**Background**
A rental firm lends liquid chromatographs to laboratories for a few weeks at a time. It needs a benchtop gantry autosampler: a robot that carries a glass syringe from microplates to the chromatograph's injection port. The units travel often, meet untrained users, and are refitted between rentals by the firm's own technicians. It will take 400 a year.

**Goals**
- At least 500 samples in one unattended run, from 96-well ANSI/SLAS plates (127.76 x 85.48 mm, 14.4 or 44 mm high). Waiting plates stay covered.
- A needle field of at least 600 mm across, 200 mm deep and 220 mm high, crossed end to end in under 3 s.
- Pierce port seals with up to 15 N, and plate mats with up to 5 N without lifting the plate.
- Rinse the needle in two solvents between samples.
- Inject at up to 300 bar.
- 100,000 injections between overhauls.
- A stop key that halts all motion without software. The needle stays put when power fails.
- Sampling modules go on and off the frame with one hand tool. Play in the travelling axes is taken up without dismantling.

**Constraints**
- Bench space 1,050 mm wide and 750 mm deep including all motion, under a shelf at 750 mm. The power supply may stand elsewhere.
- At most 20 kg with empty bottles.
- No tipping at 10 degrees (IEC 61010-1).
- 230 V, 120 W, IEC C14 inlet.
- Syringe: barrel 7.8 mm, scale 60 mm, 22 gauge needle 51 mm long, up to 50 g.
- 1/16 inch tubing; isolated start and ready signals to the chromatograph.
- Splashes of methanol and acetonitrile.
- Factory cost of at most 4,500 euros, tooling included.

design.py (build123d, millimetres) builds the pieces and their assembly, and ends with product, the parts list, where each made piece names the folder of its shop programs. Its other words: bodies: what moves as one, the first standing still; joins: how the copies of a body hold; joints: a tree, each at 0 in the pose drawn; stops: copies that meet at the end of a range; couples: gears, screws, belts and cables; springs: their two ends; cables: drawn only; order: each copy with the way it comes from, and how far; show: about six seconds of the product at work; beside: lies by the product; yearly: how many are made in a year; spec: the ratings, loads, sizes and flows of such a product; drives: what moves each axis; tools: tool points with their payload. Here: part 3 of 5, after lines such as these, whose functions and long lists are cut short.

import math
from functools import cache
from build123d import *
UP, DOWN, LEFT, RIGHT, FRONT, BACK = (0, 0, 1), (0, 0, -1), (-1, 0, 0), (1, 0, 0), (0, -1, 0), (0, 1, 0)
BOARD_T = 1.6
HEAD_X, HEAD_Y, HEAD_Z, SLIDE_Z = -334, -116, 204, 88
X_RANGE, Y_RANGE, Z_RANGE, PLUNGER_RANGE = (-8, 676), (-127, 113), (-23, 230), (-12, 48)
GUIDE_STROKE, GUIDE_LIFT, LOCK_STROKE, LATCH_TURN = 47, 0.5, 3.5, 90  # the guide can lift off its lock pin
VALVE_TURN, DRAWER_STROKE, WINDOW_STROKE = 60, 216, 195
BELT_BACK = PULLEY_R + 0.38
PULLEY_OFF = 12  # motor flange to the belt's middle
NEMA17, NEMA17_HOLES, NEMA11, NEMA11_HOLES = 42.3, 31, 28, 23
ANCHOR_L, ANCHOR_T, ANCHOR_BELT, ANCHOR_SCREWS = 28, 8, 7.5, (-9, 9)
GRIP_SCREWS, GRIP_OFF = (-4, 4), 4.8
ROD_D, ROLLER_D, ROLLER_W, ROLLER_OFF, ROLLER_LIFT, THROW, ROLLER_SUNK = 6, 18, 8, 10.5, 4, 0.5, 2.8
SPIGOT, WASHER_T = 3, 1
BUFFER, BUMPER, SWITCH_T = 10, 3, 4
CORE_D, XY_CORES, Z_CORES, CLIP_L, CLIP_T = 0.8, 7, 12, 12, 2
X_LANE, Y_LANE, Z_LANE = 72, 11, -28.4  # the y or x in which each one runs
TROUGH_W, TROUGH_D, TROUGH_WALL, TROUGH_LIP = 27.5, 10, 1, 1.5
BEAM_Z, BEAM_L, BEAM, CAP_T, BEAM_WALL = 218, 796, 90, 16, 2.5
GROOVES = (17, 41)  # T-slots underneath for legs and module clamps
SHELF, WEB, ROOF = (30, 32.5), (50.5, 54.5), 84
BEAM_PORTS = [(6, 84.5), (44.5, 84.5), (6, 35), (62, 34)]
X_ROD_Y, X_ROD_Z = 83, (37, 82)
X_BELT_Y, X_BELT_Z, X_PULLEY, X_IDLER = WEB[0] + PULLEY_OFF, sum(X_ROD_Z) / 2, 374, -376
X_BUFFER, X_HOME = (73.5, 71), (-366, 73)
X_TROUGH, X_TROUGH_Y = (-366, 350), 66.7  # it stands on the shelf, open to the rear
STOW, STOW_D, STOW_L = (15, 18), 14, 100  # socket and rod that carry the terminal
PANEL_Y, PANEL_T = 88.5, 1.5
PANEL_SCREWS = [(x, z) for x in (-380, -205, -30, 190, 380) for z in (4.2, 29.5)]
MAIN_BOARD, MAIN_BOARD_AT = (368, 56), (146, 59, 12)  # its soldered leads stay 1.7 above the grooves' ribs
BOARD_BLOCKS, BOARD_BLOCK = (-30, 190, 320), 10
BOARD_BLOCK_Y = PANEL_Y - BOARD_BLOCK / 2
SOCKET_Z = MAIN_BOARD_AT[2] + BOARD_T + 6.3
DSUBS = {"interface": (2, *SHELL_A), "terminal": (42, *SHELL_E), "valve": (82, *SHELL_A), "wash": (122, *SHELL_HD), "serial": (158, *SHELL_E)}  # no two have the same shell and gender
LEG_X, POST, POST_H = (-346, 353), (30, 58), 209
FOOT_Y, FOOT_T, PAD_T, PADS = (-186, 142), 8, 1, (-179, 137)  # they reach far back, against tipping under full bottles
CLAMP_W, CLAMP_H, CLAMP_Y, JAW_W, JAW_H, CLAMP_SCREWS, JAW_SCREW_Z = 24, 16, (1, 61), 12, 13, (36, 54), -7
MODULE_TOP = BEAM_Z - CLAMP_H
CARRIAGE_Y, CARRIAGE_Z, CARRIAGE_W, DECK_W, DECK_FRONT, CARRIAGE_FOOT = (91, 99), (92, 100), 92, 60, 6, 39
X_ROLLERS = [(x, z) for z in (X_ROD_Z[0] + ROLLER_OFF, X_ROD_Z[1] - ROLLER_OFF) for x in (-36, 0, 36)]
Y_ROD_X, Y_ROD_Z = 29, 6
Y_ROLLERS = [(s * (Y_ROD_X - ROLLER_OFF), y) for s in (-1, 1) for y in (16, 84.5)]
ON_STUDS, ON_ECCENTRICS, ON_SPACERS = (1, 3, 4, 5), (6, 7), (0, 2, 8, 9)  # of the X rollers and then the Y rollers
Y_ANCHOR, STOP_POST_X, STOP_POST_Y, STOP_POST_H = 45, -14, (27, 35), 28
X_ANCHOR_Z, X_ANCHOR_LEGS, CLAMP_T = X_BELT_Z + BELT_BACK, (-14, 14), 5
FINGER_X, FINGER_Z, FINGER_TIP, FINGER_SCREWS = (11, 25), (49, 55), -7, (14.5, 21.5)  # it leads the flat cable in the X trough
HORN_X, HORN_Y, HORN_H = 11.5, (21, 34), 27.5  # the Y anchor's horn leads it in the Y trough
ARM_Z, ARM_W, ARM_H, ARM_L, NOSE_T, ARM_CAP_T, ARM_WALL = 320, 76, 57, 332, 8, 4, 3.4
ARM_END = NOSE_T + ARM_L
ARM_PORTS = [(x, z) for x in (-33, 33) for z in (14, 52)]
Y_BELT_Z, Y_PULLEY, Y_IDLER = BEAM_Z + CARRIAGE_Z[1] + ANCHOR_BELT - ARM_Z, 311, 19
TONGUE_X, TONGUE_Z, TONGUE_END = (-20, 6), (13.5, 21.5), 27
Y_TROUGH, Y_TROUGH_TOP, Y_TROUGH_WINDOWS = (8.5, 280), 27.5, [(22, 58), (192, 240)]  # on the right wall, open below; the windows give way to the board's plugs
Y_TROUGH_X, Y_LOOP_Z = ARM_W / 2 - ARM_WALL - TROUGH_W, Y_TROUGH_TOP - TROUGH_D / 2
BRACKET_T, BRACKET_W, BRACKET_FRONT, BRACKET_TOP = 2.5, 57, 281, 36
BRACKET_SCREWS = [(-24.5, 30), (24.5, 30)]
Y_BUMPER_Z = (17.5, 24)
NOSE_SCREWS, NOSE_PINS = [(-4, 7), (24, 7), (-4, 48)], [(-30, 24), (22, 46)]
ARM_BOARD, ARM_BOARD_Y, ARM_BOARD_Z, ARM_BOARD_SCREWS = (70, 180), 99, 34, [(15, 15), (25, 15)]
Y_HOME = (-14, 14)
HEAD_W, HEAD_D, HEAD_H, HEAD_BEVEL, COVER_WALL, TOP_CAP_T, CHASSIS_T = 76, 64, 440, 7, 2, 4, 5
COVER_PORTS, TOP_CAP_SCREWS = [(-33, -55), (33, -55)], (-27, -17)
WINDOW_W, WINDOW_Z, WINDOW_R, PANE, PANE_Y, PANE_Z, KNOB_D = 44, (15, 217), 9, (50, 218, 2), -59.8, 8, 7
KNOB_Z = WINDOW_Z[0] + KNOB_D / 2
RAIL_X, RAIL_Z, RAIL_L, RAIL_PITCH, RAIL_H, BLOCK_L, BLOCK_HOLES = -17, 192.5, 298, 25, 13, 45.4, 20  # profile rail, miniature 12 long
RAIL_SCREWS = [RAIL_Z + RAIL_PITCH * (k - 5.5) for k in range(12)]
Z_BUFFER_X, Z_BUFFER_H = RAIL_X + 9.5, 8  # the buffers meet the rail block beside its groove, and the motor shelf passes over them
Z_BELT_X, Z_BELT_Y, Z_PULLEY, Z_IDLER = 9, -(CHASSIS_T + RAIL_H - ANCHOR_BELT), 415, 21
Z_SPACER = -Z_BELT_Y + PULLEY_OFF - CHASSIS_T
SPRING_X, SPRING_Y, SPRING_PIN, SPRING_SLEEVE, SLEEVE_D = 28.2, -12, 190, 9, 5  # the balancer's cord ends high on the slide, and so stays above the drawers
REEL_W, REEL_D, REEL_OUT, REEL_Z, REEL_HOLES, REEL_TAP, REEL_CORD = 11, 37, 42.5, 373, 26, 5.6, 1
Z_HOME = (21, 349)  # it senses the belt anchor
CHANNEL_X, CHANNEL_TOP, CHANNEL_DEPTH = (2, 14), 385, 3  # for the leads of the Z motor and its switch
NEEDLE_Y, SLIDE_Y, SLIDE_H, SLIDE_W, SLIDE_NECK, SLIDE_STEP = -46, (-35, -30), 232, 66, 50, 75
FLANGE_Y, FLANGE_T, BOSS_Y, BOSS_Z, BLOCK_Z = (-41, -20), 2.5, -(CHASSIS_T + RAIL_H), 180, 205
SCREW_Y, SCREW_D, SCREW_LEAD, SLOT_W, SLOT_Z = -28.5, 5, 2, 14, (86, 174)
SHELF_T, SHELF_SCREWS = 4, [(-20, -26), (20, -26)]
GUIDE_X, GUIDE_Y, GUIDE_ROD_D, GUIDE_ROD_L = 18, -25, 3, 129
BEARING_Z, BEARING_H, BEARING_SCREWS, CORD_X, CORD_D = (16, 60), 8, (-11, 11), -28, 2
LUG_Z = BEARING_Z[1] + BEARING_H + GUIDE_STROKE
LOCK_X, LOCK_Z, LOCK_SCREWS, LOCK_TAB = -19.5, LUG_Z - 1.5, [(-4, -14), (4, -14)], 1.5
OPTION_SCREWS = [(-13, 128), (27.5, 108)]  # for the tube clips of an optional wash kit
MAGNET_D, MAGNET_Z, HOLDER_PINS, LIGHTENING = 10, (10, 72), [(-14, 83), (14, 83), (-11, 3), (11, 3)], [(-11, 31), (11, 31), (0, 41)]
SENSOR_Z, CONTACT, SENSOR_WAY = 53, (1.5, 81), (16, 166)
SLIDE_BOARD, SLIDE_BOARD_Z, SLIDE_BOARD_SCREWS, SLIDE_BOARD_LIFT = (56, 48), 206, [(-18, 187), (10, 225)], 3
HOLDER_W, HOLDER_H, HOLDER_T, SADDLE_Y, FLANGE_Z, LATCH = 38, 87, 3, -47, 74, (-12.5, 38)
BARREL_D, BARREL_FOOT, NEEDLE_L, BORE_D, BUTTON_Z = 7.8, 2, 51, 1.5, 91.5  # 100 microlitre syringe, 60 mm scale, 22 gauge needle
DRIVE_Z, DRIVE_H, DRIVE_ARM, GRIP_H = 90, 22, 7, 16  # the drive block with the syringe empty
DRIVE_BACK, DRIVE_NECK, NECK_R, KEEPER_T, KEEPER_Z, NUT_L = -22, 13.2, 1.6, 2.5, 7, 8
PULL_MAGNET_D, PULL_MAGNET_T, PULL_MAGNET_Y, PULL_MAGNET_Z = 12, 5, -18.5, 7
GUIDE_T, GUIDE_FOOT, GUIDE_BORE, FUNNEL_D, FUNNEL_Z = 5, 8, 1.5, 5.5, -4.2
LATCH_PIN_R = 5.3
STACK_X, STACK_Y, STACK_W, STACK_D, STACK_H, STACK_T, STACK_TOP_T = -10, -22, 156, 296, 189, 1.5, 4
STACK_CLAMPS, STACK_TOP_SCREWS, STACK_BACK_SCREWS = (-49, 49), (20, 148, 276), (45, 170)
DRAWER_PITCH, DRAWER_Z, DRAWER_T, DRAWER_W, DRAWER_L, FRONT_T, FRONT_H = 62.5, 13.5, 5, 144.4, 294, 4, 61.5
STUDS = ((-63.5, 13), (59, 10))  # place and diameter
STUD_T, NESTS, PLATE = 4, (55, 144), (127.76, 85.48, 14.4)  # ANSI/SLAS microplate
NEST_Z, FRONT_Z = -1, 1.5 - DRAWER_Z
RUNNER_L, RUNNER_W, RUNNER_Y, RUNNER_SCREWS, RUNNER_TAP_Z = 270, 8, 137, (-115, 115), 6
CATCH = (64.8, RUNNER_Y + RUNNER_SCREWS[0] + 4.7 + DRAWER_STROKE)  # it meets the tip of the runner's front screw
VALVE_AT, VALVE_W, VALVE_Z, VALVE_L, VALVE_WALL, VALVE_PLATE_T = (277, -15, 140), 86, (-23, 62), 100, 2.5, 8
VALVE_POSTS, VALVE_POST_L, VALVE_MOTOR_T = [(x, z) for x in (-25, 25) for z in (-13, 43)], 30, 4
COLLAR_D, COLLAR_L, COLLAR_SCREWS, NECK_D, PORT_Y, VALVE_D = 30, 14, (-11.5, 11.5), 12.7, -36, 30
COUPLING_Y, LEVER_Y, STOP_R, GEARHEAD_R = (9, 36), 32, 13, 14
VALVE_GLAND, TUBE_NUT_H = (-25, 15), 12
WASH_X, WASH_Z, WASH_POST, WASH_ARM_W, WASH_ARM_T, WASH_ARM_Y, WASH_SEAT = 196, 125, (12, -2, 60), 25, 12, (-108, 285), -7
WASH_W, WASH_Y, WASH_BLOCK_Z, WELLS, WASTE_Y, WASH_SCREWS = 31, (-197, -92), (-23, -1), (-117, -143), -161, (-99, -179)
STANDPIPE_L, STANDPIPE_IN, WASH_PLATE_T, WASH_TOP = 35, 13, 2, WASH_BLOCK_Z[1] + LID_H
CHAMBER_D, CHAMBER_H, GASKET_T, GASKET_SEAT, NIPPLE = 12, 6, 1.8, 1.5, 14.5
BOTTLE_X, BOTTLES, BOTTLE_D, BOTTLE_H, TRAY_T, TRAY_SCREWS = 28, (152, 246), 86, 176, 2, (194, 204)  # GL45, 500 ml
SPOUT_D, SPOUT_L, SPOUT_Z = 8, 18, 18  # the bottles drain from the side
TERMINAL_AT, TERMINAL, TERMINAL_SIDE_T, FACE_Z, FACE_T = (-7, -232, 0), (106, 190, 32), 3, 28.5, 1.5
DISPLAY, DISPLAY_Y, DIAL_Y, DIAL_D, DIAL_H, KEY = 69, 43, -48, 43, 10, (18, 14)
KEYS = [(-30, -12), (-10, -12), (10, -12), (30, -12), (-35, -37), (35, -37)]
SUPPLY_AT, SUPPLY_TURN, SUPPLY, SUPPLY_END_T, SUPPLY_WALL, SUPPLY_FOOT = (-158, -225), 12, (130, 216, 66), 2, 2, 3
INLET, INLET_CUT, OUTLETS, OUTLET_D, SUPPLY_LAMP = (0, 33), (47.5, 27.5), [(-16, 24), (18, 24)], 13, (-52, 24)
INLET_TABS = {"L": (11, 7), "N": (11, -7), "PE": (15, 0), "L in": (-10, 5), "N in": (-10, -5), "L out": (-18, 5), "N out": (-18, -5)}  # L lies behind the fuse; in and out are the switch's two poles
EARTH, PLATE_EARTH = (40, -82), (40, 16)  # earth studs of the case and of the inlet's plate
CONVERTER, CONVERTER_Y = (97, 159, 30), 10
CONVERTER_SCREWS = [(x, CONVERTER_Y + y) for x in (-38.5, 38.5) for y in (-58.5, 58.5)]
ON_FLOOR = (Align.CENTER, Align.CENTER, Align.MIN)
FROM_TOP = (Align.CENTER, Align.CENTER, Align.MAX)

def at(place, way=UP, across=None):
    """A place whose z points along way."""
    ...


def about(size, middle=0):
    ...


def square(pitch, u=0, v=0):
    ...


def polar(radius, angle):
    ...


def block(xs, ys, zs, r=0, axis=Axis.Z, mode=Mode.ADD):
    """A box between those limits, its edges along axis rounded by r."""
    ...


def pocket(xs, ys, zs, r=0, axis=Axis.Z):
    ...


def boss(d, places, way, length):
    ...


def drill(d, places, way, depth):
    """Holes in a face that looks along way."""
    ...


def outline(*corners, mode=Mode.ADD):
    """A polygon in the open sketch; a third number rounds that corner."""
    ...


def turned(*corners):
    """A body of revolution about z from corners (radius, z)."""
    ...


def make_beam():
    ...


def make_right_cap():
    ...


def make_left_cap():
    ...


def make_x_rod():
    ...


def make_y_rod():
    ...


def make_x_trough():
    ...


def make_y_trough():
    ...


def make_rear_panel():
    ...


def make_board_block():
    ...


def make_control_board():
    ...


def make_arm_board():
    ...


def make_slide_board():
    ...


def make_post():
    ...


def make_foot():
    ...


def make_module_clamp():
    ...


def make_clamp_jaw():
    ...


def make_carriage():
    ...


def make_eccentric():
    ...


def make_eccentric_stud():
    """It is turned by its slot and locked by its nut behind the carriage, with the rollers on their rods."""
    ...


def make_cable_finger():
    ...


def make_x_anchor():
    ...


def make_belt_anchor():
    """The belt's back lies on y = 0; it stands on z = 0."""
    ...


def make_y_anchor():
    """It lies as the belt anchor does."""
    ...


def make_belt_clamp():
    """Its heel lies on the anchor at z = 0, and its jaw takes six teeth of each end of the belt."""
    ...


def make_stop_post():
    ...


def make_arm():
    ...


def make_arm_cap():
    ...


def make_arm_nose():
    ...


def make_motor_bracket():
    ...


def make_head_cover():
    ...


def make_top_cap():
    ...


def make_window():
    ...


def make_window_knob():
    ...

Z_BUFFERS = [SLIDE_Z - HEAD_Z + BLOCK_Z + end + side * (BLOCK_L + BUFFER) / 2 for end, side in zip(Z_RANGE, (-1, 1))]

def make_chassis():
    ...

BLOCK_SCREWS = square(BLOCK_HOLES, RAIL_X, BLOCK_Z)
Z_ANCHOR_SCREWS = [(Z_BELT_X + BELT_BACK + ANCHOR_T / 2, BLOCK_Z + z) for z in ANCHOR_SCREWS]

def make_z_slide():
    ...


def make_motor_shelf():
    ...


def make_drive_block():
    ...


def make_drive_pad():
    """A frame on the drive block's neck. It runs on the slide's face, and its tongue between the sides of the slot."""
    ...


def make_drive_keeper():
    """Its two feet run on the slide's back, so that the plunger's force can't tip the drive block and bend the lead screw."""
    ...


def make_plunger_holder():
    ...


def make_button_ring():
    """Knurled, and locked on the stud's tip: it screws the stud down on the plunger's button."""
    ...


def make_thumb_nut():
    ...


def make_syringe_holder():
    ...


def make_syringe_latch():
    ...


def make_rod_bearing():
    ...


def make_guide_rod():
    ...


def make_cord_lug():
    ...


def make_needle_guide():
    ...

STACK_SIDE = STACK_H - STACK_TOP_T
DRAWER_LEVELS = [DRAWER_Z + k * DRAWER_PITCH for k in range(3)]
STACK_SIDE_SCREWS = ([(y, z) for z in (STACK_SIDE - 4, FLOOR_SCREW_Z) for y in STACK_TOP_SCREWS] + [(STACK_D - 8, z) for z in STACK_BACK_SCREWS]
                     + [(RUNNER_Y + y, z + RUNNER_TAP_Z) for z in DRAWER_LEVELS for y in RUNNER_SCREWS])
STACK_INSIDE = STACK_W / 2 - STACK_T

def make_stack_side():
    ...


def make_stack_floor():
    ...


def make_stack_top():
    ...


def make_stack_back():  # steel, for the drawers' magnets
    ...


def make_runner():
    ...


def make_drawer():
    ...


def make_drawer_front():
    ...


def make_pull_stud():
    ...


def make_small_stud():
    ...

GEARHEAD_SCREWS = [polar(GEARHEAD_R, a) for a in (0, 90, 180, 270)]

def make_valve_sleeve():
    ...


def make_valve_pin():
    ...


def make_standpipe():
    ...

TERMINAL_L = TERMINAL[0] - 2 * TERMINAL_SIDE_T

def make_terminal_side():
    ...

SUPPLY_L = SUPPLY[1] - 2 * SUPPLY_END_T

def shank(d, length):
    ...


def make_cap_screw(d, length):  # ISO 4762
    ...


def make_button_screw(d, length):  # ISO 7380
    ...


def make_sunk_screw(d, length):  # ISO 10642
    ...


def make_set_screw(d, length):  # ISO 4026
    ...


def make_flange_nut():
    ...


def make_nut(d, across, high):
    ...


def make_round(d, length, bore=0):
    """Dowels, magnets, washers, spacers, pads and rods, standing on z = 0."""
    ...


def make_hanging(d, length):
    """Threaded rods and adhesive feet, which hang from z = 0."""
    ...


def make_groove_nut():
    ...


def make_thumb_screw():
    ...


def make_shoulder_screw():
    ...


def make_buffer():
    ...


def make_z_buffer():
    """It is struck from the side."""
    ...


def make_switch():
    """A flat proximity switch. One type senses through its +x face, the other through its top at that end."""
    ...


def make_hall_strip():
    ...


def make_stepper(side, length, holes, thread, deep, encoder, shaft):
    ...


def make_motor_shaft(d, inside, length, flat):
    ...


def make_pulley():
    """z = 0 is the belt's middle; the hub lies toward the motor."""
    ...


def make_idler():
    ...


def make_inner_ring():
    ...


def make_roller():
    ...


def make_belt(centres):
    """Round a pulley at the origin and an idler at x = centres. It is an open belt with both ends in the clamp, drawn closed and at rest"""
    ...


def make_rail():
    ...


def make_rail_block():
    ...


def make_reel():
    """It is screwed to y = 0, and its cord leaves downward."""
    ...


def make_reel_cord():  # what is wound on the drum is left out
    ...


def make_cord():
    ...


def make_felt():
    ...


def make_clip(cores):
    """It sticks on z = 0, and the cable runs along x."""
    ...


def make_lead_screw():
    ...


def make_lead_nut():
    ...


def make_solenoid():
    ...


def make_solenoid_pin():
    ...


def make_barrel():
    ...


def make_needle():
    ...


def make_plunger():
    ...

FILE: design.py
def make_microplate():
    with BuildPart() as plate:
        block(about(PLATE[0]), about(PLATE[1]), (0, 2.5), 3.2)
        block(about(PLATE[0] - 4), about(PLATE[1] - 4), (2.5, PLATE[2]), 2)
        with Locations((0, 0, PLATE[2])), GridLocations(9, 9, 12, 8):
            Box(7.5, 7.5, 11, align=FROM_TOP, mode=Mode.SUBTRACT)
    return plate.part


def make_gear_stepper():
    with BuildPart() as motor:
        turned((3.05, 2), (8, 2), (8, 0), (17.5, 0), (17.5, -18), (16, -18), (16, -19), (17.5, -19), (17.5, -42), (12, -42), (12, -48), (0, -48), (0, -10), (3.05, -10))
        drill(3, [(x, y, 0) for x, y in GEARHEAD_SCREWS], UP, 5)
    return motor.part


VALVE_PORTS = [90 + 60 * k for k in range(6)]  # 1 needle, 2 waste, 3 and 6 loop, 4 pump, 5 column


def make_valve_body():
    """Along z, which points forward from the drive's face."""
    r, mid = VALVE_D / 2, -PORT_Y
    with BuildPart() as body:
        turned((3, 1), (NECK_D / 2, 1), (NECK_D / 2, mid - 14), (r - 4, mid - 10), (r, mid - 8), (r, mid + 8), (r - 2, mid + 10), (9.5, mid + 10), (9.5, mid + 30), (7, mid + 30), (7, mid + 34),
               (3, mid + 34), (3, mid + 28), (0, mid + 28), (0, mid + 6), (3, mid + 6))
        with Locations((0, 0, mid + 14)), PolarLocations(9.8, 24):  # knurl of the preload cap
            Cylinder(0.7, 16, align=ON_FLOOR, mode=Mode.SUBTRACT)
        for angle in VALVE_PORTS:  # 10-32 ports for 1/16 inch tube
            way = (*polar(1, angle), 0)
            drill(4.8, [(*polar(r, angle), mid)], way, 7)
            drill(0.4, [(*polar(r, angle), mid)], way, r)
    return body.part


def make_valve_rotor():
    with BuildPart() as rotor:
        turned((0, -COUPLING_Y[0] - 8), (2.97, -COUPLING_Y[0] - 8), (2.97, 5.9 - PORT_Y), (0, 5.9 - PORT_Y))
        for angle in VALVE_PORTS[1::2]:  # at load its grooves join 6 to 1, 2 to 3 and 4 to 5; at inject 1 to 2, 3 to 4 and 5 to 6
            with Locations(Location((*polar(3.3, angle + 30), -PORT_Y), (0, 0, angle + 30))):
                Box(2, 4, 0.5, mode=Mode.SUBTRACT)
        boss(2.5, [(*polar(-6, VALVE_TURN / 2), -COUPLING_Y[0] - 3)], (*polar(1, VALVE_TURN / 2), 0), 12)  # cross pin
    return rotor.part


def make_valve_nut():
    with BuildPart() as nut:
        turned((0.8, -7), (2.4, -7), (2.4, 2), (4.5, 2), (4.5, TUBE_NUT_H - 0.5), (4, TUBE_NUT_H), (0.8, TUBE_NUT_H))
        with Locations((0, 0, 2)), PolarLocations(4.9, 16):  # knurl, for it is tightened by hand
            Cylinder(0.8, TUBE_NUT_H - 2, align=ON_FLOOR, mode=Mode.SUBTRACT)
    return nut.part


def make_tube_union():
    with BuildPart() as union:
        turned((0.8, -12), (4, -12), (4, -4), (5.5, -4), (5.5, 11), (4.5, 12), (0.8, 12))
    return union.part


def make_tube_fitting():
    with BuildPart() as fitting:
        turned((1.2, -10), (5, -10), (5, -2), (3.2, -1), (3.2, 10), (1.2, 10))
    return fitting.part


def make_loop_tag():
    """It is folded round a tube that runs along z."""
    with BuildPart() as tag:
        Cylinder(1.2, 14)
        block((0, 15), about(0.8), about(14))
        drill(1.6, [(0, 0, 7)], UP, 14)
    return tag.part


def make_needle_port():
    with BuildPart() as port:
        turned((0.4, -7), (2.4, -7), (2.4, 2), (3.2, 2), (3.2, 9), (7, 9), (7, 12.5), (6.5, 13), (3.5, 13), (0.4, 10))
    return port.part


def make_grommet(wall):
    with BuildPart() as grommet:
        turned((2.5, -wall - 1.5), (6, -wall - 1.5), (6, -wall), (4.5, -wall), (4.5, 0), (6, 0), (6, 2), (4, 8), (2.5, 8))
    return grommet.part


def make_cable_bush(wall):
    with BuildPart() as bush:
        turned((2.8, -wall - 1), (5.3, -wall - 1), (5.3, -wall), (4, -wall), (4, 0), (5.3, 0), (5.3, 1), (2.8, 1))
    return bush.part


def make_outlet():
    r = OUTLET_D / 2
    with BuildPart() as outlet:
        turned((0, -12), (r - 0.4, -12), (r + 0.4, -SUPPLY_END_T), (r - 0.05, -SUPPLY_END_T), (r - 0.05, 0), (r + 1, 0), (r + 1, 1), (5, 1), (5, -7), (4, -7), (4, 0), (0, 0))
        drill(1.6, [(*polar(2.3, a), 0) for a in (90, 210, 330)], UP, 7)
    return outlet.part


def make_supply_plug():
    with BuildPart() as plug:
        turned((4.2, -6), (5.01, -6), (5.01, 1), (6.5, 1), (6.5, 20), (3.5, 30), (0, 30), (0, 1), (4.2, 1))
    return plug.part


def make_clinch_nut(d, shank, body, high):
    with BuildPart() as nut:
        turned((d / 2, -0.9), (shank / 2, -0.9), (shank / 2, 0), (body / 2, 0), (body / 2, high), (d / 2, high))
    return nut.part


def make_plug_screw():
    with BuildPart() as screw:
        turned(*shank(3, 8), (1.5, 0), (2, 0), (2, 14), (2.8, 14), (2.8, 24), (0, 24))
    return screw.part


def make_wash_valve():
    with BuildPart() as valve:
        turned((0, -38), (9.5, -38), (10.5, -37), (10.5, -13), (10, -13), (10, 0), (3, 0), (3, -7.5), (1.25, -7.5), (1.25, -11), (0, -11))
        boss(4, [(-9, 0, -9)], LEFT, NIPPLE - 9)
        drill(1.6, [(-NIPPLE, 0, -9)], LEFT, NIPPLE)
    return valve.part


def make_drain_barb():
    with BuildPart() as barb:
        turned((1.6, -12), (3, -12), (3, -2), (2.3, -2), (2.3, 0), (5, 0), (5, 4), (3, 4), (3, 9), (3.6, 9), (2.8, 14), (1.6, 14))
    return barb.part


def make_bottle():
    r = BOTTLE_D / 2
    with BuildPart() as bottle:
        turned((0, 0), (r, 0, 8), (r, 120, 25), (20, 146, 5), (20, BOTTLE_H - 18), (22.5, BOTTLE_H - 18), (22.5, BOTTLE_H), (17, BOTTLE_H), (17, 145, 6), (r - 2.5, 119, 23), (r - 2.5, 3, 6), (0, 3))
        boss(SPOUT_D, [(2 - r, 0, SPOUT_Z)], LEFT, SPOUT_L + 2)
        drill(2.4, [(-r - SPOUT_L, 0, SPOUT_Z)], LEFT, SPOUT_L + 5)
    return bottle.part


def make_bottle_cap():
    with BuildPart() as cap:
        turned((22.5, -20), (27, -20), (27, 3), (25, 5), (0, 5), (0, 0), (22.5, 0))
        with Locations((0, 0, -17)), PolarLocations(27.4, 30):
            Cylinder(1.4, 22, align=ON_FLOOR, mode=Mode.SUBTRACT)
        drill(7, [(*polar(11, a), 5) for a in (0, 90, 180, 270)], UP, 5)
    return cap.part


def make_display():
    with BuildPart() as display:
        block(about(DISPLAY + 10), about(DISPLAY + 10), (-6, 0))
        block(about(DISPLAY - 1), about(DISPLAY - 1), (0, FACE_T), 1)
    return display.part


def make_keypad():
    with BuildPart() as foil:
        block(about(TERMINAL_L - 2), about(TERMINAL[1] - 14), (0, 0.4), 2)
        for x, y in KEYS:
            block(about(KEY[0], x), about(KEY[1], y), (0.4, 1), 1.5)
        pocket(about(DISPLAY), about(DISPLAY, DISPLAY_Y), (0, 1), 1)
        drill(9, [(0, DIAL_Y, 1)], UP, 1)
    return foil.part


def make_encoder():
    with BuildPart() as encoder:
        block(about(12), about(12), (0, 6.5))
        boss(7, [(0, 0, 6.5)], UP, 4)
        drill(6.05, [(0, 0, 10.5)], UP, 9)
    return encoder.part


def make_inlet():
    with BuildPart() as inlet:
        block(about(INLET_CUT[0] + 4), about(INLET_CUT[1] + 3.5), (0, 3), 2)
        block(about(INLET_CUT[0] - 0.2), about(INLET_CUT[1] - 0.2), (-24, 0), 1.2)
        for y in about(INLET_CUT[1]):  # snaps
            block(about(10), about(1.2, y), (-SUPPLY_END_T - 3, -SUPPLY_END_T))
        with BuildSketch(Plane.XY.offset(3)):
            outline((5, -12), (17, -12), (21.5, -7), (21.5, 7), (17, 12), (5, 12))
        extrude(amount=-18, mode=Mode.SUBTRACT)
        for x, y in (INLET_TABS[pole] for pole in ("L", "N", "PE")):
            block(about(4, x), about(2, y), (-15, 0))
        pocket((-4, 3), about(23), (2, 3))  # fuse drawer
        with BuildSketch(Plane.XZ):  # rocker
            outline((-21, 3), (-7, 3), (-7, 4), (-14, 4.5), (-21, 7))
        extrude(amount=9, both=True)
        for x, y in INLET_TABS.values():
            block(about(4.8, x), about(0.8, y), (-32, -24))
    return inlet.part


def make_converter():
    with BuildPart() as converter:
        Box(*CONVERTER, align=ON_FLOOR)
        pocket(about(CONVERTER[0] - 4), (-CONVERTER[1] / 2, 14 - CONVERTER[1] / 2), (16, CONVERTER[2]))  # terminal row
        drill(3, [(x, y - CONVERTER_Y, 0) for x, y in CONVERTER_SCREWS], DOWN, 3)
    return converter.part


def make_led():
    with BuildPart() as led:
        turned((0, 0), (1.9, 0), (1.9, 1), (1.5, 1), (1.5, 5.1, 1.4), (0, 5.1))
        block(about(3), about(0.5), (-4, 0))
    return led.part


def make_plug(screws):
    """A D-sub plug in its hood; z = 0 lies on the panel."""
    ear, hood = screws / 2 + 3.5, screws / 2 - 3
    with BuildPart() as plug:
        with BuildSketch(Plane.XZ):
            outline((-ear, 0), (ear, 0), (ear, 6), (hood, 6), (hood, 24), (5, 32), (-5, 32), (-hood, 24), (-hood, 6), (-ear, 6))
        extrude(amount=7, both=True)
        pocket(about(screws - 7), about(10.5), (0, 7))
        drill(3.2, [(x, 0, 6) for x in about(screws)], UP, 6)
    return plug.part


# Where the modules stand

BEAM_AT, CARRIAGE_AT = Pos(0, 0, BEAM_Z), Pos(HEAD_X, 0, BEAM_Z)
ARM_AT, HEAD_AT, SLIDE_AT = (Pos(HEAD_X, HEAD_Y, z) for z in (ARM_Z, HEAD_Z, SLIDE_Z))
DRAWN, GUIDE_AT = SLIDE_AT * Pos(0, 0, -PLUNGER_RANGE[0]), SLIDE_AT * Pos(0, 0, -GUIDE_LIFT)
STACK_AT, VALVE, WASH_AT = Pos(STACK_X, STACK_Y, MODULE_TOP - STACK_H), Pos(*VALVE_AT), Pos(WASH_X, 0, WASH_Z)
LOAD = VALVE * Rot(0, -VALVE_TURN / 2, 0)
TERMINAL_PLACE, SUPPLY_PLACE = Pos(*TERMINAL_AT), Pos(*SUPPLY_AT, SUPPLY_FOOT) * Rot(0, 0, SUPPLY_TURN)
TURNED = Rot(0, 0, 180)
CLAMPS = [STACK_X + x for x in STACK_CLAMPS] + [WASH_X, VALVE_AT[0]]
DRAWERS = [STACK_AT * Pos(0, 0, z) for z in DRAWER_LEVELS]
ENDS = ((-1, LEFT), (1, RIGHT))

# The belts of X, Y and Z: the pulley at the origin, the idler along x
BELTS = [BEAM_AT * at((X_PULLEY, X_BELT_Y, X_BELT_Z), FRONT, LEFT), ARM_AT * at((0, Y_PULLEY, Y_BELT_Z), DOWN, FRONT), HEAD_AT * at((Z_BELT_X, Z_BELT_Y, Z_PULLEY), BACK, DOWN)]
CENTRES = [X_PULLEY - X_IDLER, Y_PULLEY - Y_IDLER, Z_PULLEY - Z_IDLER]
CLAMPED = [X_PULLEY - HEAD_X, HEAD_Y + Y_PULLEY - Y_ANCHOR, HEAD_Z + Z_PULLEY - SLIDE_Z - BLOCK_Z]
GRIPS = [b * at((x, -BELT_BACK, 0), BACK, way) for b, x, way in zip(BELTS, CLAMPED, (RIGHT, LEFT, RIGHT))]
PULLEYS = [BELTS[0] * Rot(180, 0, 0), BELTS[1], BELTS[2]]
MOTORS = [p * Pos(0, 0, -PULLEY_OFF) for p in PULLEYS]
IDLERS = [b * Pos(c, 0, 0) for b, c in zip(BELTS, CENTRES)]
# Rollers and idlers on their studs: z points away from the seat, x the way of an eccentric's throw
STUDS_AT = [CARRIAGE_AT * at((x, CARRIAGE_Y[0], z), FRONT, LEFT) for x, z in X_ROLLERS] + [CARRIAGE_AT * at((x, y, CARRIAGE_Z[1]), UP, BACK) for x, y in Y_ROLLERS]
X_STUD, Y_STUD = BEAM_AT * at((X_IDLER, WEB[1], X_BELT_Z), BACK), ARM_AT * at((0, Y_IDLER, TONGUE_Z[0]), DOWN)
X_NUT = X_STUD * at((0, 0, WEB[0] - WEB[1]), DOWN)
ROLLERS = [p * Pos(0, 0, ROLLER_LIFT + ROLLER_W / 2) for p in STUDS_AT]
STUD_TOP = ROLLER_LIFT + ROLLER_W
BOLTED = [p for k, p in enumerate(STUDS_AT) if k not in ON_STUDS]
STUD_NUTS = [STUDS_AT[k] * at((-THROW, 0, CARRIAGE_Y[0] - CARRIAGE_Y[1]), DOWN) for k in ON_STUDS]
PLUNGER_MOTOR = SLIDE_AT * at((0, SCREW_Y, SLIDE_H + SHELF_T), DOWN)
LOCK_AT = SLIDE_AT * at((LOCK_X, SLIDE_Y[0], LOCK_Z), FRONT, RIGHT)
LATCH_AT = SLIDE_AT * at((LATCH[0], SLIDE_Y[0] - HOLDER_T, LATCH[1]), FRONT, RIGHT)
SWITCHES = [BEAM_AT * at((X_HOME[0], WEB[1], X_HOME[1]), BACK, RIGHT), ARM_AT * at((*Y_HOME, TONGUE_Z[1]), UP, BACK),
            HEAD_AT * at((Z_HOME[0], -CHASSIS_T, Z_HOME[1]), FRONT, DOWN), SLIDE_AT * at((CONTACT[0], SLIDE_Y[1], CONTACT[1]), BACK, LEFT)]
HALL_AT = SLIDE_AT * at((0, SLIDE_Y[1], SENSOR_Z), BACK, RIGHT)
CORD_PIN = SLIDE_AT * at((SPRING_X, BOSS_Y, SPRING_PIN), BACK)
VALVE_FACE = VALVE * at((0, 0, 0), FRONT, RIGHT)
PORTS = [VALVE_FACE * at((*polar(VALVE_D / 2, a), -PORT_Y), (*polar(1, a), 0)) for a in VALVE_PORTS]
VALVE_MOTOR_Y = VALVE_PLATE_T + VALVE_POST_L
# What sits on the tubes: the tube runs along z
UNION_AT, FITTING_AT, TAG_AT, PUMP_NUT_AT = at((237, -30, 110), (-0.3, 1, 0.2)), at((124, -112, 64), (1, -0.2, -0.4)), at((283, -78, 111), RIGHT, DOWN), at((375, -28, 84), (0.7, 0, 1))
PLUGS = [(BEAM_AT * at((DSUBS[name][0], BEAM, SOCKET_Z), BACK, RIGHT), DSUBS[name][1]) for name in ("terminal", "wash", "valve")]
# The clips at both ends of each rolling loop, and two in the chassis's channel
XY_CLIPS = [BEAM_AT * at((16, X_LANE, SHELF[1] + TROUGH_WALL), UP, LEFT), CARRIAGE_AT * at((0, X_LANE, FINGER_Z[1]), UP, RIGHT), CARRIAGE_AT * at((Y_LANE, CARRIAGE_Y[1], 84), BACK, UP),
            CARRIAGE_AT * at((HORN_X, sum(HORN_Y) / 2, ARM_Z - BEAM_Z + Y_LOOP_Z), LEFT, FRONT), ARM_AT * at((Y_TROUGH_X + TROUGH_W - TROUGH_WALL, 160, Y_LOOP_Z), LEFT, BACK)]
Z_CLIPS = [HEAD_AT * at((Z_LANE, -CHASSIS_T, 200), FRONT, UP), SLIDE_AT * at((-22, SLIDE_Y[0] - SLIDE_BOARD_LIFT - BOARD_T, 223), FRONT, DOWN),
           *[HEAD_AT * at((sum(CHANNEL_X) / 2, CHANNEL_DEPTH - CHASSIS_T, z), FRONT, UP) for z in (175, 325)]]
WASH_PLATE_Z = WASH_BLOCK_Z[0] - STANDPIPE_L - WASH_PLATE_T
DIAL_Z = FACE_Z + FACE_T + 1.5
SUPPLY_ENDS = [SUPPLY_PLACE * turn * Pos(0, -SUPPLY_L / 2, 0) for turn in (Pos(), TURNED)]
OUTLETS_AT = [SUPPLY_ENDS[1] * at((x, -SUPPLY_END_T, z), FRONT) for x, z in OUTLETS]
EARTHS = [SUPPLY_PLACE * Pos(*EARTH, SUPPLY_WALL), SUPPLY_ENDS[0] * at((PLATE_EARTH[0], 0, PLATE_EARTH[1]), BACK)]
BITE = 0.03  # a module clamp's jaw is drawn that far into the groove's lip that it presses on

if __name__ == "__main__":
    cap, button, sunk, plain = make_cap_screw, make_button_screw, make_sunk_screw, make_round
    x_rod, y_rod, post, foot, clamp, jaw, mount = make_x_rod(), make_y_rod(), make_post(), make_foot(), make_module_clamp(), make_clamp_jaw(), make_board_block()
    eccentric, eccentric_stud, roller, ring, idler, pulley, belt_clamp = make_eccentric(), make_eccentric_stud(), make_roller(), make_inner_ring(), make_idler(), make_pulley(), make_belt_clamp()
    short_motor, shaft, switch, buffer = make_stepper(NEMA17, 28, NEMA17_HOLES, 3, 4.5, 7, 5), make_motor_shaft(5, 20, 17, 14), make_switch(), make_buffer()
    narrow_clip, wide_clip, felt, outlet = make_clip(XY_CORES), make_clip(Z_CORES), make_felt(), make_outlet()
    thin_nut, nut, groove_nut, grub, bearing, rod = make_nut(5, 8, 2.5), make_nut(4, 7, 3.2), make_groove_nut(), make_set_screw(3, 4), make_rod_bearing(), make_guide_rod()
    runner, drawer, front, pull_stud, small_stud, microplate = make_runner(), make_drawer(), make_drawer_front(), make_pull_stud(), make_small_stud(), make_microplate()
    standoff, valve_pin, valve_nut, standpipe, wash_valve = make_nut(3, 5.5, VALVE_POST_L), make_valve_pin(), make_valve_nut(), make_standpipe(), make_wash_valve()
    stack_side, bottle, bottle_cap, terminal_side, grommet = make_stack_side(), make_bottle(), make_bottle_cap(), make_terminal_side(), make_grommet(2.2)
    pad, bumper, tie_rod, rubber_foot = make_hanging(10, PAD_T), make_hanging(8, BUMPER), make_hanging(4, 222), make_hanging(12, SUPPLY_FOOT)
    assembly = Compound(children=[
        BEAM_AT * make_beam(),  # Beam-1
        BEAM_AT * Pos(-BEAM_L / 2, 0, 0) * make_left_cap(),  # Left cap-1
        BEAM_AT * Pos(BEAM_L / 2, 0, 0) * make_right_cap(),  # Right cap-1
        *[BEAM_AT * at((s * (BEAM_L / 2 + CAP_T - 4.5), y, z), way) * cap(4, 20) for s, way in ENDS for y, z in BEAM_PORTS],  # Cap screw
        *[BEAM_AT * at((0, X_ROD_Y, z), RIGHT) * x_rod for z in X_ROD_Z],  # X rod
        BEAM_AT * at((X_TROUGH[1], X_TROUGH_Y, SHELF[1]), LEFT, UP) * make_x_trough(),  # X trough-1
        *[BEAM_AT * at((-s * BEAM_L / 2, *X_BUFFER), way) * buffer for s, way in ENDS[::-1]],  # Buffer
        *[HEAD_AT * at((Z_BUFFER_X, -CHASSIS_T, z), FRONT) * make_z_buffer() for z in Z_BUFFERS],  # Z buffer
        BEAM_AT * at(((BEAM_L + CAP_T) / 2, STOW[0], -3), DOWN) * make_thumb_screw(),  # Thumb screw-1
        BEAM_AT * Pos(0, PANEL_Y, 0) * make_rear_panel(),  # Rear panel-1
        *[BEAM_AT * at((x, BEAM, z), BACK) * button(3, 6) for x, z in PANEL_SCREWS + [(x, SOCKET_Z) for x in BOARD_BLOCKS]],  # Panel screw
        BEAM_AT * Pos(*MAIN_BOARD_AT) * make_control_board(),  # Control board-1
        *[BEAM_AT * Pos(x + 2, BOARD_BLOCK_Y, MAIN_BOARD_AT[2] + BOARD_T) * mount for x in BOARD_BLOCKS],  # Board block
        *[BEAM_AT * at((x + 4, BOARD_BLOCK_Y, MAIN_BOARD_AT[2]), DOWN) * button(3, 6) for x in BOARD_BLOCKS],  # Board screw
        PLUGS[0][0] * make_plug(PLUGS[0][1]),  # Terminal plug-1
        PLUGS[1][0] * make_plug(PLUGS[1][1]),  # Wash plug-1
        PLUGS[2][0] * make_plug(PLUGS[2][1]),  # Valve plug-1
        *[p * Pos(x, 0, 6) * make_plug_screw() for p, screws in PLUGS for x in about(screws)],  # Plug screw
        *[p * narrow_clip for p in XY_CLIPS],  # Narrow clip
        *[p * wide_clip for p in Z_CLIPS],  # Wide clip
        *[Pos(x, 0, PAD_T + FOOT_T) * post for x in LEG_X],  # Post
        *[Pos(x, 0, PAD_T) * foot for x in LEG_X],  # Foot
        *[Pos(x, y, PAD_T) * pad for x in LEG_X for y in PADS],  # Pad
        *[BEAM_AT * Pos(x, y, 2) * groove_nut for x in LEG_X for y in GROOVES],  # Groove nut
        *[BEAM_AT * Pos(x, y, 6) * tie_rod for x in LEG_X for y in GROOVES],  # Tie rod
        *[at((x, y, PAD_T + 4.5), DOWN) * nut for x in LEG_X for y in GROOVES],  # Foot nut
        *[BEAM_AT * Pos(x, 0, 0) * clamp for x in CLAMPS],  # Module clamp
        *[BEAM_AT * Pos(x, BITE, 0) * jaw for x in CLAMPS],  # Clamp jaw
        *[BEAM_AT * at((x, 8 + BITE, JAW_SCREW_Z), FRONT) * cap(4, 20) for x in CLAMPS],  # Jaw screw

        MOTORS[0] * make_stepper(NEMA17, 40, NEMA17_HOLES, 3, 4.5, 7, 5),  # X motor-1
        MOTORS[0] * shaft,  # X motor shaft-1
        *[p * short_motor for p in MOTORS[1:]],  # Short motor
        *[p * shaft for p in MOTORS[1:]],  # Short motor shaft
        *[MOTORS[0] * Pos(x, y, WEB[1] - WEB[0]) * sunk(3, 8) for x, y in square(NEMA17_HOLES)],  # X motor screw
        *[MOTORS[1] * Pos(x, y, BRACKET_T) * button(3, 6) for x, y in square(NEMA17_HOLES)],  # Y motor screw
        *[MOTORS[2] * Pos(x, y, 0) * plain(6, Z_SPACER, 3.2) for x, y in square(NEMA17_HOLES)],  # Z motor spacer
        *[MOTORS[2] * Pos(x, y, Z_SPACER + CHASSIS_T - 1.5) * button(3, 25) for x, y in square(NEMA17_HOLES)],  # Z motor screw
        *[p * pulley for p in PULLEYS],  # Pulley
        *[p * at((0, 6, -6.8), BACK) * grub for p in PULLEYS],  # Pulley screw
        *[p * idler for p in IDLERS],  # Idler
        *[p * ring for p in IDLERS],  # Idler ring
        BELTS[0] * make_belt(CENTRES[0]),  # X belt-1
        BELTS[1] * make_belt(CENTRES[1]),  # Y belt-1
        BELTS[2] * make_belt(CENTRES[2]),  # Z belt-1
        *[p * belt_clamp for p in GRIPS],  # Belt clamp
        *[p * at((x, GRIP_OFF, -ANCHOR_T), DOWN) * button(2.5, 12) for p in GRIPS for x in GRIP_SCREWS],  # Belt screw
        SWITCHES[0] * switch,  # X home switch-1
        *[p * switch for p in SWITCHES[1:]],  # Proximity switch
        *[p * Pos(0, 0, SWITCH_T) * button(3, 8) for p in (*SWITCHES, HALL_AT)],  # Switch screw

        CARRIAGE_AT * make_carriage(),  # Carriage-1
        *[p * roller for p in ROLLERS],  # Roller
        *[p * ring for p in ROLLERS],  # Roller ring
        *[STUDS_AT[k] * plain(8, ROLLER_LIFT, 5.1) for k in ON_SPACERS],  # Roller spacer
        Y_STUD * plain(8, ROLLER_LIFT, 5.1),  # Roller spacer-5
        *[STUDS_AT[k] * Pos(-THROW, 0, 0) * eccentric for k in ON_ECCENTRICS],  # Eccentric
        *[STUDS_AT[k] * Pos(-THROW, 0, 0) * eccentric_stud for k in ON_STUDS],  # Eccentric stud
        *[STUDS_AT[k] * Pos(0, 0, STUD_TOP) * button(5, 14) for k in ON_STUDS],  # Stud roller screw
        *[p * make_flange_nut() for p in STUD_NUTS],  # Stud nut
        *[p * at((0, 0, ROLLER_SUNK - 8), DOWN) * button(5, 20) for p in BOLTED],  # Roller screw
        *[p * Pos(0, 0, STUD_TOP) * button(5, 20) for p in (X_STUD, Y_STUD)],  # Roller screw
        *[p * Pos(0, 0, STUD_TOP) * thin_nut for p in BOLTED],  # Roller nut
        X_NUT * Pos(0, 0, WASHER_T) * thin_nut,  # Roller nut-7
        *[p * plain(10, WASHER_T, 5.3) for p in (X_STUD, X_NUT)],  # Idler washer
        X_STUD * Pos(0, 0, WASHER_T) * plain(8, ROLLER_LIFT - WASHER_T, 5.1),  # Idler spacer-1
        CARRIAGE_AT * Pos(0, 0, X_ANCHOR_Z) * make_x_anchor(),  # X anchor-1
        CARRIAGE_AT * at((BELT_BACK, Y_ANCHOR, CARRIAGE_Z[1]), UP, BACK) * make_y_anchor(),  # Y anchor-1
        SLIDE_AT * at((Z_BELT_X + BELT_BACK, BOSS_Y, BLOCK_Z), BACK, DOWN) * make_belt_anchor(),  # Belt anchor-1
        *[CARRIAGE_AT * at((x, CARRIAGE_Y[1], X_ANCHOR_Z + ANCHOR_T / 2), BACK) * sunk(3, 16) for x in X_ANCHOR_LEGS],  # Anchor screw
        *[CARRIAGE_AT * at((BELT_BACK + ANCHOR_T / 2, Y_ANCHOR + y, CARRIAGE_Z[0]), DOWN) * sunk(3, 16) for y in ANCHOR_SCREWS],  # Anchor screw
        CARRIAGE_AT * Pos(STOP_POST_X, sum(STOP_POST_Y) / 2, CARRIAGE_Z[1]) * make_stop_post(),  # Stop post-1
        CARRIAGE_AT * at((STOP_POST_X, sum(STOP_POST_Y) / 2, CARRIAGE_Z[0]), DOWN) * sunk(4, 16),  # Stop post screw-1
        CARRIAGE_AT * Pos(0, 0, FINGER_Z[0]) * make_cable_finger(),  # Cable finger-1
        *[CARRIAGE_AT * at((x, CARRIAGE_Y[1], sum(FINGER_Z) / 2), BACK) * button(3, 16) for x in FINGER_SCREWS],  # Finger screw

        ARM_AT * Pos(0, NOSE_T, 0) * make_arm(),  # Arm-1
        *[ARM_AT * at((x, NOSE_T + ARM_L / 2, Y_ROD_Z), BACK) * y_rod for x in (-Y_ROD_X, Y_ROD_X)],  # Y rod
        ARM_AT * at((Y_TROUGH_X, Y_TROUGH[0], Y_TROUGH_TOP), BACK, RIGHT) * make_y_trough(),  # Y trough-1
        ARM_AT * make_arm_nose(),  # Arm nose-1
        ARM_AT * Pos(0, ARM_END, 0) * make_arm_cap(),  # Arm cap-1
        *[ARM_AT * at((x, 0, z), FRONT) * sunk(3, 16) for x, z in ARM_PORTS],  # Nose screw
        *[ARM_AT * at((x, ARM_END + ARM_CAP_T, z), BACK) * sunk(3, 12) for x, z in ARM_PORTS],  # Arm cap screw
        ARM_AT * make_motor_bracket(),  # Motor bracket-1
        *[ARM_AT * at((x, ARM_END + ARM_CAP_T, z), BACK) * sunk(3, 10) for x, z in BRACKET_SCREWS],  # Bracket screw
        *[ARM_AT * at((x, ARM_END - BRACKET_T, z), FRONT) * make_nut(3, 5.5, 2.4) for x, z in BRACKET_SCREWS],  # Bracket nut
        ARM_AT * at((STOP_POST_X, TONGUE_END, Y_BUMPER_Z[0]), FRONT) * bumper,  # Bumper-1
        ARM_AT * at((STOP_POST_X, BRACKET_FRONT, Y_BUMPER_Z[1]), BACK) * bumper,  # Bumper-2
        ARM_AT * Pos(0, ARM_BOARD_Y, ARM_BOARD_Z) * make_arm_board(),  # Arm board-1
        *[ARM_AT * Pos(x, y, ARM_BOARD_Z + BOARD_T) * button(3, 6) for x, y in ARM_BOARD_SCREWS],  # Board screw
        *[ARM_AT * at((x, 1 - CHASSIS_T, z), BACK) * plain(3.01, 12) for x, z in NOSE_PINS],  # Head pin

        HEAD_AT * make_chassis(),  # Chassis-1
        *[ARM_AT * at((x, -CHASSIS_T, z), FRONT) * sunk(4, 12) for x, z in NOSE_SCREWS],  # Head screw
        HEAD_AT * make_head_cover(),  # Head cover-1
        HEAD_AT * Pos(0, 0, HEAD_H) * make_top_cap(),  # Top cap-1
        *[HEAD_AT * Pos(x, y, HEAD_H + TOP_CAP_T) * sunk(3, 12) for x, y in COVER_PORTS],  # Top cap screw
        *[HEAD_AT * at((x, 0, HEAD_H - 5), BACK) * sunk(3, 12) for x in TOP_CAP_SCREWS],  # Top cap screw
        HEAD_AT * Pos(0, PANE_Y, PANE_Z) * make_window(),  # Window-1
        HEAD_AT * at((0, PANE_Y - PANE[2], KNOB_Z), FRONT) * make_window_knob(),  # Window knob-1
        HEAD_AT * at((0, PANE_Y, KNOB_Z), BACK) * plain(6, 0.5, 2.7),  # Knob washer-1
        HEAD_AT * at((0, PANE_Y + 0.5, KNOB_Z), BACK) * button(2.5, 6),  # Knob screw-1
        *[HEAD_AT * Pos(0, PANE_Y - PANE[2] / 2, PANE_Z + PANE[1] / 2) * turn * Pos(PANE[0] / 2, 0, 0) * felt for turn in (TURNED, Pos())],  # Window felt
        HEAD_AT * at((RAIL_X, -CHASSIS_T, RAIL_Z), FRONT, UP) * make_rail(),  # Z rail-1
        SLIDE_AT * at((RAIL_X, -CHASSIS_T, BLOCK_Z), FRONT, UP) * make_rail_block(),  # Z rail block-1
        *[HEAD_AT * at((RAIL_X, -CHASSIS_T - 3.5, z), FRONT) * cap(3, 8) for z in RAIL_SCREWS],  # Rail screw
        HEAD_AT * at((Z_BELT_X, -CHASSIS_T, Z_IDLER), FRONT) * plain(8, -Z_BELT_Y - ROLLER_W / 2 - CHASSIS_T, 5.1),  # Idler shim-1
        HEAD_AT * at((Z_BELT_X, Z_BELT_Y - ROLLER_W / 2, Z_IDLER), FRONT) * button(5, 14),  # Idler screw-1
        HEAD_AT * Pos(SPRING_X, -CHASSIS_T, REEL_Z) * make_reel(),  # Balance reel-1
        *[HEAD_AT * at((SPRING_X, 0, z), BACK) * sunk(3, 10) for z in about(REEL_HOLES, REEL_Z)],  # Reel screw
        SLIDE_AT * Pos(SPRING_X, SPRING_Y, SPRING_PIN) * make_reel_cord(),  # Balance cord-1
        CORD_PIN * plain(SLEEVE_D, SPRING_SLEEVE, 3.2),  # Spring sleeve-1
        CORD_PIN * Pos(0, 0, SPRING_SLEEVE) * cap(3, 14),  # Spring screw-1

        SLIDE_AT * make_z_slide(),  # Z slide-1
        *[SLIDE_AT * at((x, SLIDE_Y[0] + 4, z), FRONT) * cap(3, 16) for x, z in BLOCK_SCREWS],  # Slide screw
        *[SLIDE_AT * at((x, SLIDE_Y[0] + 4, z), FRONT) * cap(3, 20) for x, z in Z_ANCHOR_SCREWS],  # Z anchor screw
        SLIDE_AT * Pos(0, 0, SLIDE_H) * make_motor_shelf(),  # Motor shelf-1
        *[SLIDE_AT * Pos(x, y, SLIDE_H + SHELF_T) * cap(3, 10) for x, y in SHELF_SCREWS],  # Shelf screw
        PLUNGER_MOTOR * make_stepper(NEMA11, 32, NEMA11_HOLES, 2.5, 2.5, 6, SCREW_D),  # Plunger motor-1
        PLUNGER_MOTOR * make_lead_screw(),  # Lead screw-1
        *[PLUNGER_MOTOR * Pos(x, y, SHELF_T) * sunk(2.5, 6) for x, y in square(NEMA11_HOLES)],  # Plunger motor screw
        DRAWN * Pos(0, 0, DRIVE_Z) * make_drive_block(),  # Drive block-1
        DRAWN * Pos(0, 0, DRIVE_Z) * make_drive_pad(),  # Drive pad-1
        DRAWN * Pos(0, SCREW_Y, DRIVE_Z + DRIVE_H) * make_lead_nut(),  # Lead nut-1
        DRAWN * Pos(0, 0, DRIVE_Z) * make_drive_keeper(),  # Drive keeper-1
        DRAWN * at((0, DRIVE_BACK + KEEPER_T, DRIVE_Z + KEEPER_Z), BACK) * sunk(3, 6),  # Keeper screw-1
        DRAWN * Pos(0, NEEDLE_Y, DRIVE_Z + DRIVE_H - DRIVE_ARM - GRIP_H) * make_plunger_holder(),  # Plunger holder-1
        DRAWN * Pos(0, NEEDLE_Y, BUTTON_Z + 2.5 + 25) * make_set_screw(4, 25),  # Plunger stud-1
        DRAWN * Pos(0, NEEDLE_Y, BUTTON_Z + 2.5 + 0.5) * make_button_ring(),  # Button ring-1
        DRAWN * Pos(0, NEEDLE_Y, DRIVE_Z + DRIVE_H) * make_thumb_nut(),  # Thumb nut-1
        DRAWN * Pos(0, NEEDLE_Y, 0) * make_plunger(),  # Syringe plunger-1
        SLIDE_AT * Pos(0, NEEDLE_Y, 0) * make_barrel(),  # Syringe barrel-1
        SLIDE_AT * Pos(0, NEEDLE_Y, 0) * make_needle(),  # Syringe needle-1
        SLIDE_AT * make_syringe_holder(),  # Syringe holder-1
        *[SLIDE_AT * at((0, SLIDE_Y[0], z), BACK) * plain(MAGNET_D, 3) for z in MAGNET_Z],  # Magnet
        GUIDE_AT * at((0, PULL_MAGNET_Y, PULL_MAGNET_Z), FRONT) * plain(PULL_MAGNET_D, PULL_MAGNET_T),  # Pull magnet-1
        *[SLIDE_AT * at((0, SLIDE_Y[0], z), FRONT) * plain(MAGNET_D, 2) for z in MAGNET_Z],  # Holder magnet
        SLIDE_AT * at((6, SLIDE_Y[0], SENSOR_Z), FRONT) * plain(4, 2),  # Coding magnet-1
        *[SLIDE_AT * at((x, SLIDE_Y[1], z), FRONT) * plain(2.01, 8) for x, z in HOLDER_PINS],  # Holder pin
        LATCH_AT * make_syringe_latch(),  # Syringe latch-1
        LATCH_AT * make_shoulder_screw(),  # Latch screw-1
        LATCH_AT * Pos(0, 0, 9.4) * plain(9, 0.5, 4.3),  # Latch washer-1
        LATCH_AT * Pos(0, LATCH_PIN_R, -HOLDER_T) * plain(2.01, 6),  # Latch pin-1
        HALL_AT * make_hall_strip(),  # Hall sensor-1
        SLIDE_AT * at((SENSOR_WAY[0], SLIDE_Y[0], SENSOR_WAY[1]), FRONT) * make_cable_bush(SLIDE_Y[1] - SLIDE_Y[0]),  # Cable bush-1
        SLIDE_AT * at((0, SLIDE_Y[0] - SLIDE_BOARD_LIFT, SLIDE_BOARD_Z), FRONT, RIGHT) * make_slide_board(),  # Slide board-1
        *[SLIDE_AT * at((x, SLIDE_Y[0], z), FRONT) * plain(5, SLIDE_BOARD_LIFT, 3.2) for x, z in SLIDE_BOARD_SCREWS],  # Board spacer
        *[SLIDE_AT * at((x, SLIDE_Y[0] - SLIDE_BOARD_LIFT - BOARD_T, z), FRONT) * cap(3, 10) for x, z in SLIDE_BOARD_SCREWS],  # Slide board screw
        *[SLIDE_AT * Pos(0, 0, z) * bearing for z in BEARING_Z],  # Rod bearing
        *[SLIDE_AT * at((x, SLIDE_Y[0], z + BEARING_H / 2), FRONT) * sunk(3, 12) for z in BEARING_Z for x in BEARING_SCREWS],  # Rod bearing screw
        GUIDE_AT * make_needle_guide(),  # Needle guide-1
        *[GUIDE_AT * Pos(x, GUIDE_Y, -GUIDE_T) * rod for x in (-GUIDE_X, GUIDE_X)],  # Guide rod
        SLIDE_AT * Pos(0, 0, LUG_Z) * make_cord_lug(),  # Cord lug-1
        SLIDE_AT * at((-GUIDE_X, GUIDE_Y + 4.5, LUG_Z + BEARING_H / 2), BACK) * make_set_screw(3, 3),  # Lug screw-1
        SLIDE_AT * Pos(CORD_X, GUIDE_Y, 0) * make_cord(),  # Return cord-1
        LOCK_AT * make_solenoid(),  # Lock solenoid-1
        LOCK_AT * make_solenoid_pin(),  # Lock pin-1
        *[LOCK_AT * Pos(x, y, LOCK_TAB) * button(2.5, 6) for x, y in LOCK_SCREWS],  # Solenoid screw
        *[SLIDE_AT * at((x, SLIDE_Y[0], z), FRONT) * button(2.5, 4) for x, z in OPTION_SCREWS],  # Option screw

        *[STACK_AT * Pos(x, 0, 0) * stack_side for x in (-STACK_W / 2, STACK_INSIDE)],  # Stack side
        STACK_AT * make_stack_floor(),  # Stack floor-1
        STACK_AT * Pos(0, 0, STACK_SIDE) * make_stack_top(),  # Stack top-1
        STACK_AT * Pos(0, STACK_D, 0) * TURNED * make_stack_back(),  # Stack back-1

        *[STACK_AT * at((s * STACK_W / 2, y, z), way) * button(3, 6) for s, way in ENDS for y, z in STACK_SIDE_SCREWS[:8]],  # Stack screw
        *[STACK_AT * at((s * STACK_W / 2, y, z), way) * button(3, 8) for s, way in ENDS for y, z in STACK_SIDE_SCREWS[9::2]],  # Runner screw
        *[STACK_AT * at((s * STACK_W / 2, y, z), way) * button(3, 12) for s, way in ENDS for y, z in STACK_SIDE_SCREWS[8::2]],  # Drawer stop screw
        *[STACK_AT * at((-s * (STACK_INSIDE - STACK_T), y, z), way) * make_clinch_nut(3, 4.2, 6.3, 1.5) for s, way in ENDS[::-1] for y, z in STACK_SIDE_SCREWS[6:8]],  # Clinch nut
        *[STACK_AT * at((x, y - STACK_Y, STACK_SIDE), DOWN) * sunk(4, 12) for x in STACK_CLAMPS for y in CLAMP_SCREWS],  # Stack clamp screw
        *[p * Pos(0, RUNNER_Y, 0) * turn * Pos(STACK_INSIDE, 0, 0) * runner for turn in (TURNED, Pos()) for p in DRAWERS],  # Runner
        *[p * drawer for p in DRAWERS],  # Drawer
        *[p * front for p in DRAWERS],  # Drawer front
        *[p * at((STUDS[0][0], -FRONT_T, 0), FRONT) * pull_stud for p in DRAWERS],  # Pull stud
        *[p * at((STUDS[1][0], -FRONT_T, 0), FRONT) * small_stud for p in DRAWERS],  # Small stud
        *[p * at((x, -FRONT_T - STUD_T, 0), FRONT) * sunk(3, 16) for p in DRAWERS for x, _ in STUDS],  # Stud screw
        *[p * Pos(*CATCH, DRAWER_T / 2) * cap(4, 5) for p in DRAWERS],  # Drawer catch
        *[p * at((0, STACK_D - STACK_T, 0), FRONT) * plain(3, 4) for p in DRAWERS],  # Drawer magnet
        *[DRAWERS[2] * Pos(0, y, NEST_Z) * microplate for y in NESTS],  # Microplate

        VALVE * make_valve_sleeve(),  # Valve sleeve-1
